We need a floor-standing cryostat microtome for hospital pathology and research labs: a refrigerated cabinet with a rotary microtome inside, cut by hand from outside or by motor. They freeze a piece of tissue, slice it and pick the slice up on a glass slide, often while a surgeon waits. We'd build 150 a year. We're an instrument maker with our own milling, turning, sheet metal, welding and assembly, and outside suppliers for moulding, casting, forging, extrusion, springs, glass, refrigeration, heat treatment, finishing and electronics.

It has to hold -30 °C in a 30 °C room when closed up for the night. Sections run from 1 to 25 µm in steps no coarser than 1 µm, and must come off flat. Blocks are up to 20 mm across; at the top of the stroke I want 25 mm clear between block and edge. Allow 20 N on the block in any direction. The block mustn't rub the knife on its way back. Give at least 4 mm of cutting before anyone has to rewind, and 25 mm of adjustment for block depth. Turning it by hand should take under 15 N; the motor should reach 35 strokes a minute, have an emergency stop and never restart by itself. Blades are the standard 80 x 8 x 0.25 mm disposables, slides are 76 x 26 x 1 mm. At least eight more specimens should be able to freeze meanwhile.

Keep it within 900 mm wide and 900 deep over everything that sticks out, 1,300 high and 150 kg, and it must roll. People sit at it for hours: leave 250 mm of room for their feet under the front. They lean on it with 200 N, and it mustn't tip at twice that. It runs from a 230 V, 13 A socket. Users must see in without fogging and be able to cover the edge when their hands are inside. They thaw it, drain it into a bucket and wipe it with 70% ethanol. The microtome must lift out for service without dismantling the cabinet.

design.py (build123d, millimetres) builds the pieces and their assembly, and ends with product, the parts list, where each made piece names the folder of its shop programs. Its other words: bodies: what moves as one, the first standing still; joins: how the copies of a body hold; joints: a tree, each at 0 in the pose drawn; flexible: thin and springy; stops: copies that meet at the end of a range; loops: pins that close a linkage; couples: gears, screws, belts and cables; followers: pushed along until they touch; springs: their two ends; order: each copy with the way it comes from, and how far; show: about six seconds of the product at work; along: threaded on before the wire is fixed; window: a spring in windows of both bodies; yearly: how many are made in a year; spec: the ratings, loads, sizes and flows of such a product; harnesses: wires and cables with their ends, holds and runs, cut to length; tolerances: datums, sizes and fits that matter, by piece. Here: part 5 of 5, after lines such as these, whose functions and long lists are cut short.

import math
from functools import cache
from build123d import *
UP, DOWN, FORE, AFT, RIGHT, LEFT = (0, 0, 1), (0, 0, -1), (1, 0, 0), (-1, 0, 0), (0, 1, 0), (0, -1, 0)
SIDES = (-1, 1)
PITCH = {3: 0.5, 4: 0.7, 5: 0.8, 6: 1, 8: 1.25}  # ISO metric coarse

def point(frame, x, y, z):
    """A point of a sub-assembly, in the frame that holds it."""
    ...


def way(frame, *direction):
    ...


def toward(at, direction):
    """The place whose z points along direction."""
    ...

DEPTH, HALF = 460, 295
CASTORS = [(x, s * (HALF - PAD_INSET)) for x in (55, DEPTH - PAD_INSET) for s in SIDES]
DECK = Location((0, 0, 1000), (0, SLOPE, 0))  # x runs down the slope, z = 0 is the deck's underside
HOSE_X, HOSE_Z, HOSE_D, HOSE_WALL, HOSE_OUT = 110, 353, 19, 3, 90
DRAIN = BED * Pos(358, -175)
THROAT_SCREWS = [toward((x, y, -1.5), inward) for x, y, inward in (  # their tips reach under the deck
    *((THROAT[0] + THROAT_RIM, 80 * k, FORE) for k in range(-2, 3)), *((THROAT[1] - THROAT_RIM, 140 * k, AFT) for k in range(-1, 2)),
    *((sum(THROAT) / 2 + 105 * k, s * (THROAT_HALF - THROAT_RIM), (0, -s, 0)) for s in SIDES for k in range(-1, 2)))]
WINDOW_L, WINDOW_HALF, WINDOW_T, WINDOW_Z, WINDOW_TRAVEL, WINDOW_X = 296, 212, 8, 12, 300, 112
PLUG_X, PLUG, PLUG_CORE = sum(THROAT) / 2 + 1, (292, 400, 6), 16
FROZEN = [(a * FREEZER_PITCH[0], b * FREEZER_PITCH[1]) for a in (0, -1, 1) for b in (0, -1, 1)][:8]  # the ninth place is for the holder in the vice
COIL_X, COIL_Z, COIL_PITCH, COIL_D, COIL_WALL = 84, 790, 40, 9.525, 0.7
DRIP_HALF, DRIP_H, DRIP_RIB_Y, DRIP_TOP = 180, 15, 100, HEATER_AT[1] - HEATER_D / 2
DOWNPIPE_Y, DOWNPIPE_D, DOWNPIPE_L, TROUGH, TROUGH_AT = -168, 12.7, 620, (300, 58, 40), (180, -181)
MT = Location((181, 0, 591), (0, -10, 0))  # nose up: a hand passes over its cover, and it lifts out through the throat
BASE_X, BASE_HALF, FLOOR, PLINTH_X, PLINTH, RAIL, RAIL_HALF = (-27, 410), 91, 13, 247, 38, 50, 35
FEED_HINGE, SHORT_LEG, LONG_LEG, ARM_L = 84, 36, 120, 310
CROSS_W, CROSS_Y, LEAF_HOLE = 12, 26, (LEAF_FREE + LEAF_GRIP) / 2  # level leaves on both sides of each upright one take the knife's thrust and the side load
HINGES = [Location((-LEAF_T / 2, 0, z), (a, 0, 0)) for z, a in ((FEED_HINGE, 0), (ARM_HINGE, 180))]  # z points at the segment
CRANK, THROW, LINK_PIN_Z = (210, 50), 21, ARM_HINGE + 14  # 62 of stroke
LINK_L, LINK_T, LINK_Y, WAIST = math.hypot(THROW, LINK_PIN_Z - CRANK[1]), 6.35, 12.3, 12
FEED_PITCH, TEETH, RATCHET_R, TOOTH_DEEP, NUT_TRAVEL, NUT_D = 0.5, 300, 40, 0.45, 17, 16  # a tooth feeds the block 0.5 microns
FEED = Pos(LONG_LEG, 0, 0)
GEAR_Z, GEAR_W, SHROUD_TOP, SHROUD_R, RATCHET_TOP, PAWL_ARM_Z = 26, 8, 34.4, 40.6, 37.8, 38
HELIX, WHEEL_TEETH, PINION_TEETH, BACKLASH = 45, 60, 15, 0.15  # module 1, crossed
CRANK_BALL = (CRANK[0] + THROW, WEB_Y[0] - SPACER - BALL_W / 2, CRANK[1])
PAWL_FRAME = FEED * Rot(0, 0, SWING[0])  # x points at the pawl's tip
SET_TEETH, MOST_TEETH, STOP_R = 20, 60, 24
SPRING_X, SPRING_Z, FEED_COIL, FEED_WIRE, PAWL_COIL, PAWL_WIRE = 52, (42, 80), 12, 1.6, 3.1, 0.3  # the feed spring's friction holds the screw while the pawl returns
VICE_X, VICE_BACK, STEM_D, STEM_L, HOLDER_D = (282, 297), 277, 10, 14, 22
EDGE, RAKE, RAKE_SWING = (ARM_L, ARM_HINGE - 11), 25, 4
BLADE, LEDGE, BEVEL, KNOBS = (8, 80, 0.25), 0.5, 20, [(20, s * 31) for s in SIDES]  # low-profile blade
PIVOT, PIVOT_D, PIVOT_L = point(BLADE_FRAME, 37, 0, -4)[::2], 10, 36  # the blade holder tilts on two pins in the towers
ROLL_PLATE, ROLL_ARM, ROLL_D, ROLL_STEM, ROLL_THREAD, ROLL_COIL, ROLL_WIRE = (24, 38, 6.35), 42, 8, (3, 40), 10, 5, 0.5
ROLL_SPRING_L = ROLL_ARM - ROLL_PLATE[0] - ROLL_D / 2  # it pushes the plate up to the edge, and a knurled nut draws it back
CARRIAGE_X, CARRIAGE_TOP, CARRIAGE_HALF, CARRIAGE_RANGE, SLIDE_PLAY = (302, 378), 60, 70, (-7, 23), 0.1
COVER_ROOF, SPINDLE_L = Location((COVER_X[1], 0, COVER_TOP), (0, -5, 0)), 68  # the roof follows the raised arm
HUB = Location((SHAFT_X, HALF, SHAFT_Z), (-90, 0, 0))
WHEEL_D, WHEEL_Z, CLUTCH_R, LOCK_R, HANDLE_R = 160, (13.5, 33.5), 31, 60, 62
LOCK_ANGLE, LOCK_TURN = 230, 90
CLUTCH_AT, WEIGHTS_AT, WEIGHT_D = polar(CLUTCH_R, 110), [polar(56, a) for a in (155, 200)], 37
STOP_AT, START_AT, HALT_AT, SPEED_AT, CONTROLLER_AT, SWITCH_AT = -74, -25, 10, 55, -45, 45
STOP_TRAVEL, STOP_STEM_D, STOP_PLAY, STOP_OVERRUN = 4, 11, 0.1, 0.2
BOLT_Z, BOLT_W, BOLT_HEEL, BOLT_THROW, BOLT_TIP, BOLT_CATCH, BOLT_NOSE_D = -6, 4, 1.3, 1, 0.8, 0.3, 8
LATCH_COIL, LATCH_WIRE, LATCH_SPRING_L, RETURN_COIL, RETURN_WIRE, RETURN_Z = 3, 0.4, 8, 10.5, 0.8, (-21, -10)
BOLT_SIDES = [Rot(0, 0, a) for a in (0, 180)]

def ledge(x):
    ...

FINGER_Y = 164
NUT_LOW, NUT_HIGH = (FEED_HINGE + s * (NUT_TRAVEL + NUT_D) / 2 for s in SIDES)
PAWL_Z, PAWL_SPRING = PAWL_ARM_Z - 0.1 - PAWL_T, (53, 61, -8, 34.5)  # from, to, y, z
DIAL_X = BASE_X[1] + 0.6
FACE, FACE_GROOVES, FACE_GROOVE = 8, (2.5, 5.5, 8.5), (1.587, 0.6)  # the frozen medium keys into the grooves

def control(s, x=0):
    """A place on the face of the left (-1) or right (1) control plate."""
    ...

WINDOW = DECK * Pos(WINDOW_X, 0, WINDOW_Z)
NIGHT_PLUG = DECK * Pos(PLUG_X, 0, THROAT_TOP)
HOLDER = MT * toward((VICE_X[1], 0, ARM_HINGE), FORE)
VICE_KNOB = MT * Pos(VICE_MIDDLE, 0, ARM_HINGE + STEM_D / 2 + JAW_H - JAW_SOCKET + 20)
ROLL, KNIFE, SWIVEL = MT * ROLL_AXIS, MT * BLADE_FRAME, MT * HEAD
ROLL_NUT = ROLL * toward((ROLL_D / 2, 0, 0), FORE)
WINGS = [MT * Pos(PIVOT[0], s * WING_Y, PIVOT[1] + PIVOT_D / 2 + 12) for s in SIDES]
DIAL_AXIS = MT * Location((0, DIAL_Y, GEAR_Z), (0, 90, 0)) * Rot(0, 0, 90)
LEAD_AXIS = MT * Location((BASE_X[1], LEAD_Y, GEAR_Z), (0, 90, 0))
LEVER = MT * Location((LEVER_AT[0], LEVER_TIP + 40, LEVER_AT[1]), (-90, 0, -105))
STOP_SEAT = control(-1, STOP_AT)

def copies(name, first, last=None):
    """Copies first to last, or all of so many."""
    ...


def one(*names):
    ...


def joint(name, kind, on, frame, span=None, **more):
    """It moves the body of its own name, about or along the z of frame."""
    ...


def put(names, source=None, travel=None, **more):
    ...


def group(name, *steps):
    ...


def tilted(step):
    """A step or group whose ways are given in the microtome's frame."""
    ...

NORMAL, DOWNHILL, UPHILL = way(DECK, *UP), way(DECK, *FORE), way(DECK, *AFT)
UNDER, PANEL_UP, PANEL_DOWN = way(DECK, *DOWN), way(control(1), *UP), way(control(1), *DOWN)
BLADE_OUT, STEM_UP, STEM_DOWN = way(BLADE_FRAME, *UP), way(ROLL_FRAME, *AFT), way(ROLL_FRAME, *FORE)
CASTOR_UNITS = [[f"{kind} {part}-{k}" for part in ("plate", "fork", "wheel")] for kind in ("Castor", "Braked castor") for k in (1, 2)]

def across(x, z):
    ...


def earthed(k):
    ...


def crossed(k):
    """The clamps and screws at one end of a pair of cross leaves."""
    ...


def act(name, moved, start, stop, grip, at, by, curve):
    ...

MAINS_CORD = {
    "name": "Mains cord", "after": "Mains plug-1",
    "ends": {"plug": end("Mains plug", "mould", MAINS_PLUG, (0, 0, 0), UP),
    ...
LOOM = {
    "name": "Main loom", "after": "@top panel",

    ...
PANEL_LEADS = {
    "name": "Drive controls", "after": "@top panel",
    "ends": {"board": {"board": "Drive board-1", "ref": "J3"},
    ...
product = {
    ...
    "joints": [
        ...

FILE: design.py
        joint("approach", "hinge", "frame", LEAD_AXIS, [360 * k / PITCH[8] for k in CARRIAGE_RANGE], after={"lever": 60, "wheel": -LOCK_TURN}),
        joint("carriage", "slide", "frame", MT * toward((CARRIAGE_X[0], 0, RAIL), FORE), holds_by=one("Carriage lever", "Microtome base")),
        joint("lever", "screw", "carriage", LEVER, (0, 60), pitch=PITCH[6], holds_by=one("Carriage lever", "Microtome base")),
        *[joint(f"knife clamp {k}", "screw", "carriage", p, (0, 45), pitch=PITCH[5], holds_by=[f"Wing screw-{k}", f"Pivot pin-{k}"]) for k, p in enumerate(WINGS, 1)],
        joint("knife", "hinge", "carriage", across(*PIVOT), (-RAKE_SWING, RAKE_SWING), after={"knife clamp 1": 45, "knife clamp 2": 45, "wheel": -LOCK_TURN}, holds_by=one("Wing screw", "Pivot pin")),
        *[joint(f"blade clamp {k}", "screw", "knife", KNIFE * Pos(*p), (0, 360), pitch=PITCH[5], holds_by=one(f"Blade knob-{k}", "Clamp plate")) for k, p in enumerate(KNOBS, 1)],
        joint("blade", "slide", "knife", KNIFE * Rot(90, 0, 0), (0, 90), after={"blade clamp 1": 360, "blade clamp 2": 360}, comes_out=True, lifts_off=True, holds_by=one("Clamp plate", "Blade")),
        joint("anti-roll", "hinge", "knife", ROLL, (0, 162), holds_by=one("Anti-roll wave washer", "E-clip-2")),
        joint("height", "slide", "anti-roll", ROLL_NUT, (-PITCH[3], PITCH[3])),
        joint("adjuster", "screw", "height", ROLL_NUT, (-360, 360), pitch=PITCH[3], holds_by=one("Anti-roll nut", "Anti-roll rod")),
        joint("guard", "hinge", "knife", ROLL, (0, 166), holds_by=one("Guard wave washer", "Guard knob")),

        joint("stop", "slide", "frame", STOP_SEAT, (-STOP_TRAVEL, 0), holds_by=one("Stop latch bolt", "Emergency stop")),
        *[joint(f"stop latch {k}", "slide", "stop", STOP_SEAT * side * toward((0, 0, BOLT_Z), FORE), (-BOLT_HEEL, 0)) for k, side in enumerate(BOLT_SIDES, 1)],
        joint("speed", "hinge", "frame", control(-1, SPEED_AT), (-150, 150), holds_by=one("Speed knob", "Speed pot")),
    ],
    "stops": [
        {"joint": "window", "at": 0, "between": one("Window frame", "Rail screw-1")},
        {"joint": "window", "at": WINDOW_TRAVEL, "between": one("Window frame", "Rail screw-3")},
        {"joint": "anti-roll", "at": 0, "between": one("Anti-roll plate", "Clamp plate")},
        {"joint": "guard", "at": 0, "between": one("Blade guard", "Clamp plate")},
    ],
    "loops": [
        {"between": ["link", "arm"], "at": point(MT, CRANK[0], LINK_Y, LINK_PIN_Z), "axis": RIGHT},
        {"between": ["segment", "nut"], "type": "slot", "at": point(MT, LONG_LEG, 0, FEED_HINGE), "axis": RIGHT, "along": way(MT, *FORE)},
        {"between": ["feed link", "wheel"], "type": "ball", "at": point(MT, *CRANK_BALL)},
    ],
    "couples": [
        {"follows": "motor", "drive": "wheel", "between": one("Motor pulley", "Wheel pulley"), "belt": "Belt-1"},
        {"follows": "nut", "drive": "feed", "ratio": -FEED_PITCH / 360, "between": one("Feed nut", "Feed screw")},
        {"follows": "shroud", "drive": "dial", "ratio": PINION_TEETH / WHEEL_TEETH, "between": one("Shroud wheel", "Pinion")},
        {"follows": "carriage", "drive": "approach", "ratio": PITCH[8] / 360, "left": True, "between": one("Lead nut", "Lead screw")},
    ],
    "followers": [
        {"joint": "pawl", "between": one("Pawl", "Shroud wheel", "Ratchet wheel"), "toward": 1},
        {"joint": "height", "between": one("Anti-roll nut", "Anti-roll rod"), "toward": -1},
        {"joint": "interlock", "between": one("Lock switch button", "Plunger pin-2"), "toward": 1},
        *[{"joint": f"stop latch {k}", "between": one(f"Stop latch bolt-{k}", "Emergency stop"), "toward": 1} for k in (1, 2)],
    ],
    "springs": [
        *[{"copy": f"Cross leaf-{k}", "from": [body, point(MT * h, -LEAF_HOLE, s * CROSS_Y, 0)], "to": ["segment", point(MT * h, LEAF_HOLE, s * CROSS_Y, 0)]}  # each is part of a crossed hinge, with no preload
          for first, h, body in zip((1, 3), HINGES, ("frame", "arm")) for k, s in enumerate(SIDES, first)],
        {"copy": "Anti-roll spring-1", "from": ["anti-roll", point(ROLL, -ROLL_D / 2, 0, 0)], "to": ["height", point(ROLL, -ROLL_D / 2 - ROLL_SPRING_L, 0, 0)]},
        {"copy": "Feed spring-1", "from": ["frame", point(MT, SPRING_X, 0, SPRING_Z[0])], "to": ["segment", point(MT, SPRING_X, 0, SPRING_Z[1])]},
        {"copy": "Pawl spring-1", "from": ["pawl", point(MT * PAWL_FRAME, PAWL_SPRING[0], *PAWL_SPRING[2:])], "to": ["pawl arm", point(MT * PAWL_FRAME, *PAWL_SPRING[1:])]},
        {"copy": "Stop latch spring-1", "from": ["stop latch 2", point(STOP_SEAT, -LATCH_SPRING_L / 2, 0, BOLT_Z)], "to": ["stop latch 1", point(STOP_SEAT, LATCH_SPRING_L / 2, 0, BOLT_Z)]},
        {"copy": "Stop return spring-1", "from": ["frame", point(STOP_SEAT, 0, 0, RETURN_Z[0])], "to": ["stop", point(STOP_SEAT, 0, 0, RETURN_Z[1])]},
    ],
    "order": [
        group("base", put("Base tray"), put(copies("Castor pad", 4), DOWN, 20), put(copies("Foot block", 2), DOWN, 20), put("Foot bar", UP, 50), put("Lower side left", LEFT, 40), put("Lower side right", RIGHT, 40),
              *[put(f"Ballast-{k}", path=[(0, -30 * s, 0), (0, 0, 460)]) for k, s in enumerate(SIDES, 1)], *[put(unit, DOWN, 20) for unit in CASTOR_UNITS], put(copies("Castor screw", 16), DOWN, 80),
              *[put(copies("Castor nut", 4 * k + 1, 4 * k + 4), path=[(0, 0, 14), (0, -y / 4, 0), (0, 0, 460)]) for k, (_, y) in enumerate(CASTORS[2:])], put(copies("Levelling foot", 2), DOWN, 20), put("Trough", UP, 460), *earthed(6),
              put(["Condensing unit", "Suction tail", "Liquid tail"], UP, 460), put(copies("Unit screw", 4), DOWN, 20), put(copies("Unit nut", 4), UP, 14), put("Hose grommet", LEFT, 10), put("Tie mount-12", path=[(0, -40, 0), (0, 0, 120)])),
        group("upper casing", put("Belly"), put("Upper side left", LEFT, 40), put("Upper side right", RIGHT, 40), put(["Motor bracket", "Tie mount-11"], DOWN, 20), put("Cable grommet-4", UP, 8), put(["Tie mount-10", "Tie mount-13"], LEFT, 20), *earthed(5),
              put("Motor plate", RIGHT, 12), put(copies("Tension screw", 2), RIGHT, 20), put(copies("Tension nut", 2), LEFT, 14), put(["Gear motor", "Motor shaft"], LEFT, 40), put(copies("Motor screw, thread lock", 4), RIGHT, 14), put("Motor pulley", RIGHT, 30),
              put(copies("Bearing nut", 3), LEFT, 12), group("bearing", put("Wheel bearing"), put(["Lock switch", "Lock switch button"], LEFT, 25)), put("@bearing", RIGHT, 20), put(copies("Bearing screw", 3), RIGHT, 25),
              put("Drive sleeve", RIGHT, 55), put("Wheel pulley", LEFT, 30), put("Belt", in_place="wound")),
        group("evaporator", put("Coil case"), *earthed(7), put("Fin pack", AFT, 70), put(["Hairpin", *copies("Coil tube", 2)], LEFT, 360), put("Freezer loop", LEFT, 12), put("Return bend", RIGHT, 12), put("Reducer", RIGHT, 12),
              put("Capillary", RIGHT, 8), put("Suction line", RIGHT, 12), put("Defrost heater", DOWN, 12), put("Heater clip-1", LEFT, 8), put("Heater clip-2", RIGHT, 8),
              group("drip tray", put("Drip tray"), put("Downpipe", DOWN, 10)), put("@drip tray", DOWN, 20), put(copies("Drip tray screw", 2), FORE, 12)),
        group("chamber", put("Liner"), put("Drain stub", DOWN, 10), put("Liner end left", LEFT, 20), put("Liner end right", RIGHT, 20), put(copies("Bearer", 4), UP, 400), put("@evaporator", UP, 880),
              put(["Side shelf", "Freezer shelf"], UP, 220), put(["Tie bridge-1", "Sensor clip"], UP, 80), put("Insulation", DOWN, 860), put("Shaft gland", path=[(0, -110, 0), (0, 0, 300)]), put("Freezer plate", UP, 200), put("Sensor", UP, 40)),
        tilted(group("feed screw", put("Feed screw"), put("Pawl arm", DOWN, 45), put("Ratchet wheel", DOWN, 35), put("Pawl", DOWN, 12), put("Pawl pin", DOWN, 14),
                     put("Pawl spring", way(PAWL_FRAME, *FORE), 14), put("Pawl spring screw, thread lock", way(PAWL_FRAME, *FORE), 6), put("Feed nut", UP, 45), put("Rewind spindle", UP, 14))),
        tilted(group("knife", put("Blade holder"), put(copies("Wave washer", 2, 3), BLADE_OUT, 30), put("Clamp plate", BLADE_OUT, 30), put(copies("Blade knob", 2), BLADE_OUT, 12),
                     put("Anti-roll rod", LEFT, 80), put("Anti-roll wave washer", path=[(0, 31, 0), (20, 0, 10)]), put("E-clip-2", STEM_DOWN, 14), put("Anti-roll knob", LEFT, 16),
                     group("anti-roll plate", put("Anti-roll plate"), put("Anti-roll stem", STEM_DOWN, 12), put("Anti-roll spring", STEM_DOWN, 32)), put("@anti-roll plate", STEM_UP, 18), put("Anti-roll nut", STEM_DOWN, 9),
                     group("guard", put("Blade guard"), put("Guard clip", LEFT, 26)), put("@guard", RIGHT, 95), *[put(f"Guard {part}", path=[(0, -7.5, 0), (20, 0, 10)]) for part in ("wave washer", "knob")])),
        tilted(group("knife carriage", put("Carriage"), put("@knife", UP, 40), put("Pivot pin-1", LEFT, 38), put("Pivot pin-2", RIGHT, 38), put(copies("Wing screw", 2), UP, 14), put("Blade", LEFT, 90))),
        tilted(group("microtome", put("Microtome base"), put("Screw post", DOWN, 38), put("Shroud stop", UP, 32), put("Shroud wheel", UP, 20), put("@feed screw", UP, 32), put("Thrust washer", DOWN, 8), put("Thrust screw, thread lock", DOWN, 14),
                     group("pedestal", put("Pedestal"), put("Crank bush-1", LEFT, 12), put("Crank bush-2", RIGHT, 12), group("crank", put("Crankshaft"), put("Crank pin", LEFT, 10)), put("@crank", LEFT, 55)),
                     put(["@pedestal", "Hinge post"], UP, 40), put(copies("Base screw", 4), DOWN, 20),
                     put("Pinion", RIGHT, 30), put("Dial rod", FORE, 300), put("Pinion screw, thread lock", RIGHT, 8),
                     put("Ball spacer", LEFT, 32), put(["Feed link", "Link ball-1", "Link ball-2"], turn={"at": point(MT, *CRANK_BALL), "axis": RIGHT, "angle": 45}, path=[(0, -25, 0), (0, 0, 60)]), put("Ball spacer-2", UP, 8), put("Ball screw, thread lock", UP, 22), put("Link", LEFT, 30), put("Crank collar", LEFT, 12),
                     group("hinge segment", put("Hinge segment"), *[put(copies(f"Cross {part}", k, k + 1), source, 12) for source, firsts in ((DOWN, (1, 3, 3)), (UP, (3, 7, 7))) for part, k in zip(("leaf", "clamp", "screw"), firsts)]),
                     put("Feed spring", UP, 10), put("@hinge segment", path=[(-12, 0, 0), (0, 0, 30), (-30, 0, 0)]), put("Feed pointer", LEFT, 14), put("Top arm", UP, 80), put("Arm pin", RIGHT, 20),
                     *[put(copies(name, count), AFT, 30) for name, count in (("Hinge leaf", 2), ("Leaf clamp", 2), ("Leaf screw", 4), ("Leaf anchor", 2), ("Anchor screw", 4))],
                     *[put(crossed(k)[:2], AFT, 30) for k in (1, 5)], *[put(crossed(k)[2:], path=[(0, 0, z), (-30, 0, 0)]) for k, z in ((1, 11), (5, -11))],
                     group("rocker", put("Rocker"), put(["Roller stud", "Roller"], LEFT, 14), put("Rocker stop screw, thread lock", UP, 26)), put("@rocker", UP, 60), put(copies("Rocker screw", 2), RIGHT, 27),
                     put("Rocker spring", UP, 14), put("Rocker spring screw, thread lock", UP, 42),
                     put("Head plate", FORE, 20), put(copies("Head screw", 2), FORE, 18),
                     group("head", put("Vice"), put("Head stud, thread lock", AFT, 12), put("Head ring", AFT, 12), put("Head ball", AFT, 12), put("Jaw", FORE, 18), put("Object holder", FORE, 20), put("Vice knob", UP, 20)),
                     put("@head", FORE, 20), put([*copies("Ring screw, thread lock", 2), "Head lever"], FORE, 30),
                     put("@knife carriage", FORE, 125), put("Lead nut", UP, 48), put("Lead screw", FORE, 72), put("E-clip-1", DOWN, 12), put("Carriage knob", FORE, 15), put("Carriage lever", RIGHT, 42), put(copies("End screw", 2), UP, 10),
                     put("Wave washer-1", FORE, 20), put("Thickness dial", FORE, 20), put("Dial screw, thread lock", UP, 12),
                     put("Microtome cover", UP, 190), put("Cover screw-1", LEFT, 14), put("Cover screw-2", RIGHT, 14), put("Coupling", RIGHT, 20))),
        group("handwheel", put("Handwheel"), put(copies("Counterweight", 2), RIGHT, 22), put("Handle", RIGHT, 16), *[put([f"Plunger body-{k}", f"Plunger pin-{k}"], RIGHT, 28) for k in (1, 2)]),
        group("window", put("Window frame"), put("Glazing tape", NORMAL, 10), put("Pane", NORMAL, 10), put("Window heater", NORMAL, 10), put(copies("Window contact", 2), NORMAL, 20), put(["Window seal", "Window magnet"], UNDER, 10)),
        group("shaft seal", put("Shaft collar"), put("Shaft seal", RIGHT, 10)),
        *[group(f"rail {k}", put(f"Window rail-{k}"), put(f"Pile strip-{k}", source, 12)) for k, source in ((1, RIGHT), (2, LEFT))],
        group("deck", put("Deck"), *earthed(1), *earthed(2), put(copies("Board standoff", 4), UNDER, 18), put(copies("Cable grommet", 3), NORMAL, 8), put("Power supply", NORMAL, 10), put(copies("Supply screw", 2), UNDER, 10),
              put("Roof foam", UNDER, 30), group("roof", put("Roof liner"), put(copies("Tie bridge", 2, 5), UNDER, 10)), put("@roof", UNDER, 10), put("Chamber lamp", UNDER, 10),
              put("Throat", NORMAL, 60), *[put(f"Throat screw-{k}", way(DECK * p, *UP), 12) for k, p in enumerate(THROAT_SCREWS, 1)],
              put([*copies("Track back", 2), *copies("Contact track", 2), "Terminal strip", "Window switch", *copies("Tie mount", 9)], NORMAL, 16), put(copies("Strip screw", 2), NORMAL, 25),
              put("Drive board", NORMAL, 10), put(copies("Board screw", 4), NORMAL, 8),
              put("@window", NORMAL, 20), put("@rail 1", LEFT, 15), put("@rail 2", RIGHT, 15), put(copies("Rail screw", 4), NORMAL, 34)),
        group("top panel", put("Top panel"), put("Fuse plate", UPHILL, 15), put(copies("Fuse plate screw", 6), UPHILL, 12), *earthed(3),
              put([*copies("Main fuse holder", 3), *copies("Branch fuse holder", 6), *copies("Blanking plug", 2), "Strain relief"], UPHILL, 45)),
        group("stop button", put("Stop head"), put("Stop latch spring", way(STOP_SEAT, *FORE), 12),  # it comes from its supplier so built
              *[put(f"Stop latch bolt-{k}", way(STOP_SEAT * side, *FORE), 6) for k, side in enumerate(BOLT_SIDES, 1)], put("Stop return spring", PANEL_DOWN, 6),
              put("Emergency stop", PANEL_DOWN, 30, aside={f"Stop latch bolt-{k}": way(STOP_SEAT * side, -BOLT_THROW, 0, 0) for k, side in enumerate(BOLT_SIDES, 1)})),
        group("motor controls", put("Motor control plate"), put("@stop button", PANEL_UP, 35), put(copies("Push button", 2), PANEL_UP, 30), put(copies("Button nut", 3), PANEL_DOWN, 35),
              put("Speed pot", PANEL_DOWN, 8), put("Pot nut", PANEL_UP, 6), put("Speed knob", PANEL_UP, 10)),
        group("cooling controls", put("Cooling control plate"), *earthed(4), put(["Controller", "Controller display"], PANEL_UP, 55), put("Mains switch", PANEL_UP, 25)),
        group("night plug", put("Night plug"), put("Plug core", UNDER, 20)),
        put("@base"), put("@upper casing", UP, 100), *[put(copies("Belly screw", 4)[k::2], path=[(0, 0, 16), (0, -40 * s, 0), (0, 0, 500)]) for k, s in enumerate(SIDES)], put("@chamber", UP, 900),
        put("Hose clip", DOWN, 20), put("Drain hose", in_place="threaded"), put("Lagging", in_place="opened"), put("Chamber fan", path=[(10, 0, 0), (0, 0, 200)]), put(copies("Fan screw", 2), FORE, 10),
        put("@deck", NORMAL, 70), put(copies("Deck screw", 6), NORMAL, 15), put("@top panel", UPHILL, 60), put(copies("Top panel screw", 5), AFT, 15),
        put("Rear grille", AFT, 20), put("Rear panel", AFT, 20), put(copies("Stand-off", 2), AFT, 20), put(copies("Panel screw", 22), AFT, 15), put(copies("Cord tie", 3), AFT, 12), put("Mains plug", AFT, 20),
        put("Hood", NORMAL, 260), put(copies("Hood screw", 3), UPHILL, 18), put(copies("Hood screw", 4, 5), DOWNHILL, 30),
        put(copies("Plate gasket", 2), PANEL_UP, 20), put(["@motor controls", "@cooling controls"], PANEL_UP, 70), put(copies("Control plate screw", 4), PANEL_UP, 12),
        put("Front grille", FORE, 20), put(copies("Panel screw", 23, 28), FORE, 15),
        # what follows goes in, and comes out again, through the throat
        put("@microtome", turn={"at": (285, 0, 878), "axis": RIGHT, "angle": -29}, path=[(57, 0, 40), (353, 0, 296)]),
        tilted(put(copies("Mounting screw", 2), UP, 55)), tilted(put("Rewind knob", path=[(0, 0, 14), (220, 0, 0), (0, 0, 200)])),
        put("@shaft seal", path=[(0, -75, 0), (120, 0, 100), (0, 0, 300)]), put("Drive shaft", RIGHT, 230), put("@handwheel", RIGHT, 40), put("Wheel screw, thread lock", UP, 12),
        put("Drain plug", path=[way(DRAIN, 0, 0, 110), (60, 0, 0), (0, 0, 30), (40, 0, 0), (0, 20, 80), (0, 0, 300)]), tilted(put("Debris tray", path=[(28, 0, 0), (6, 0, 8), (10, 0, 60), (0, 0, 300)])),
        *[put(f"Object holder-{k}", path=[(0, 0, 26), (150 - x, 20 - y, 0), (0, 0, 300)]) for k, (x, y) in enumerate(FROZEN, 2)], put("Frost cover", path=[(0, 0, 30), (0, 40, 0), (150, 0, 0), (0, 0, 300)]), put("@night plug", NORMAL, 150),
    ],
    "spec": {
        "size": [None, None, 1160], "volts": 230, "watts": 480, "range_c": [-35, 30], "ambient": 35,
        "wetted": one("Blade", "Clamp plate", "Blade holder", "Anti-roll plate", "Object holder", "Liner", "Debris tray"), "meets": ["water", "ethanol"],
        "flows": [{"of": "water", "bar": 0.01, "in": point(DRAIN, 0, 0, -18), "out": (HOSE_X, 10 - HALF - HOSE_OUT, HOSE_Z - 5), "bore": 10},
                  {"of": "water", "bar": 0.01, "in": (COIL_X, DOWNPIPE_Y, DRIP_TOP - DRIP_H + 1), "out": (COIL_X, DOWNPIPE_Y, DRIP_TOP - DRIP_H - DOWNPIPE_L + 5), "bore": 8}],
        "hot": {"Defrost heater-1": 70, "Window heater-1": 45},
        "loads": [{"on": "Hood-1", "newtons": 200, "way": DOWN, "at": point(DECK, 745, 0, ledge(745))},
                  {"on": "Object holder-1", "newtons": 20, "way": UP, "at": point(HOLDER, 0, 0, FACE)}],
        "work": [{"drive": "approach", "by": "finger", "out": "carriage", "travel": CARRIAGE_RANGE[1] - CARRIAGE_RANGE[0], "newtons": 10}],
        "acts": [
            act("lift", "plug", 0, 260, "Night plug", point(NIGHT_PLUG, 0, FINGER_Y + 8, PLUG[2] - 3), [], [(0, 11), (260, 11)]),
            act("undo the specimen vice", "vice", 0, 360, "Vice knob", point(VICE_KNOB, 11, 0, 12), [one("Vice knob", "Jaw")], [(0, 300), (20, 5), (360, 5)]),
            act("change the object holder", "holder", 0, 20, "Object holder", point(HOLDER, 0, HOLDER_D / 2, FACE / 2), [one("Jaw", "Object holder")], [(0, 0.3), (20, 0.2)]),
            act("undo the blade clamp", "blade clamp 1", 0, 360, "Blade knob", point(KNIFE * Pos(*KNOBS[0]), -10, 0, 29), [one("Blade knob", "Clamp plate")], [(0, 300), (20, 5), (360, 5)]),
            act("free the carriage", "lever", 0, 60, "Carriage lever", point(LEVER, 40, 0, 17), [one("Carriage lever", "Microtome base")], [(0, 18), (12, 0.5), (60, 0.3)]),
            act("bring the blade up", "approach", 0, -720, "Carriage knob", point(LEAD_AXIS, 17, 0, 14), [one("Lead screw", "Lead nut"), "grease"], [(0, 25), (-720, 20)]),
            act("set the thickness", "dial", 0, -96, "Thickness dial", point(DIAL_AXIS, 14, 0, DIAL_X + 16), [one("Wave washer-1", "Thickness dial"), "grease"], [(0, 35), (-96, 30)]),
            act("swing the anti-roll plate", "anti-roll", 0, 70, "Anti-roll knob", point(ROLL, 8, 0, -CARRIAGE_HALF - 12), [one("Anti-roll wave washer", "E-clip-2")], [(0, 36), (70, 32)]),
            act("cut a section", "wheel", 0, -360, "Handle", point(HUB, HANDLE_R, 0, WHEEL_Z[1] + 45), ["grease"], [(0, 3), (-90, 3), (-180, 4), (-200, 9), (-270, 3), (-360, 3)]),
            act("rewind the feed", "feed", 0, -720, "Rewind knob", point(MT * FEED, 17, 0, NUT_HIGH + SPINDLE_L + 9), [one("Feed screw", "Feed nut"), "grease"], [(0, 65), (-720, 60)]),
            act("sash", "window", 0, WINDOW_TRAVEL, "Window frame", point(WINDOW, WINDOW_L - 12, 150, 24), ["drag of the pile's fibres"], [(0, 12), (5, 9), (WINDOW_TRAVEL, 9)]),
            act("emergency stop", "stop", 0, -STOP_TRAVEL, "Stop head", point(STOP_SEAT, 0, 0, 27),
                [*(one(bolt, "Emergency stop") for bolt in copies("Stop latch bolt", 2)), *one("Stop latch spring", "Stop return spring")],
                [(0, 4), (-0.1, 12), (-1, 20), (-1.1, 6), (-3.5, 8.5), (-3.55, -11), (-3.8, -3), (-3.9, 16), (-STOP_TRAVEL, 17)]),
        ],
    },
    "tolerances": {name: {"features": [{"at": at, "size": band} for at in places]} for name, band, places in (  # the press fits
        ("Feed screw", "js6", [(5.02, 0, RATCHET_TOP - 1), (3.015, 0, NUT_HIGH + 5)]), ("Ratchet wheel", "H6", [(0, 0, 1)]), ("Rewind spindle", "H6", [(0, 0, 7)]),
        ("Screw post", "js6", [(8.015, 0, 14)]), ("Counterweight", "js6", [(WEIGHT_D / 2 + 0.04, 0, 10)]), ("Handwheel", "H7", [(*p, WHEEL_Z[0] + 10) for p in WEIGHTS_AT]))},
    "harnesses": [LOOM, PANEL_LEADS, MAINS_CORD],
    "show": [
        {"move": {"plug": 260}, "seconds": 1},
        {"light": True, "seconds": 0.3},
        {"move": {"guard": 160}, "seconds": 0.4},
        *[{"move": {"wheel": -360 * k - angle, **more}, "seconds": seconds, "steady": True} for k in range(2)
          for angle, seconds, more in ((90, 0.7, {}), (180, 0.4, {"feed": (k + 1) * SET_TEETH * 360 / TEETH}), (270, 0.4, {}))],
        {"move": {"wheel": -720 - LOCK_TURN}, "seconds": 0.7, "steady": True},
        {"move": {"anti-roll": 70}, "seconds": 0.5},
        {"move": {"anti-roll": 0, "guard": 0}, "seconds": 0.5},
        {"move": {"window": WINDOW_TRAVEL}, "seconds": 1},
    ],
}
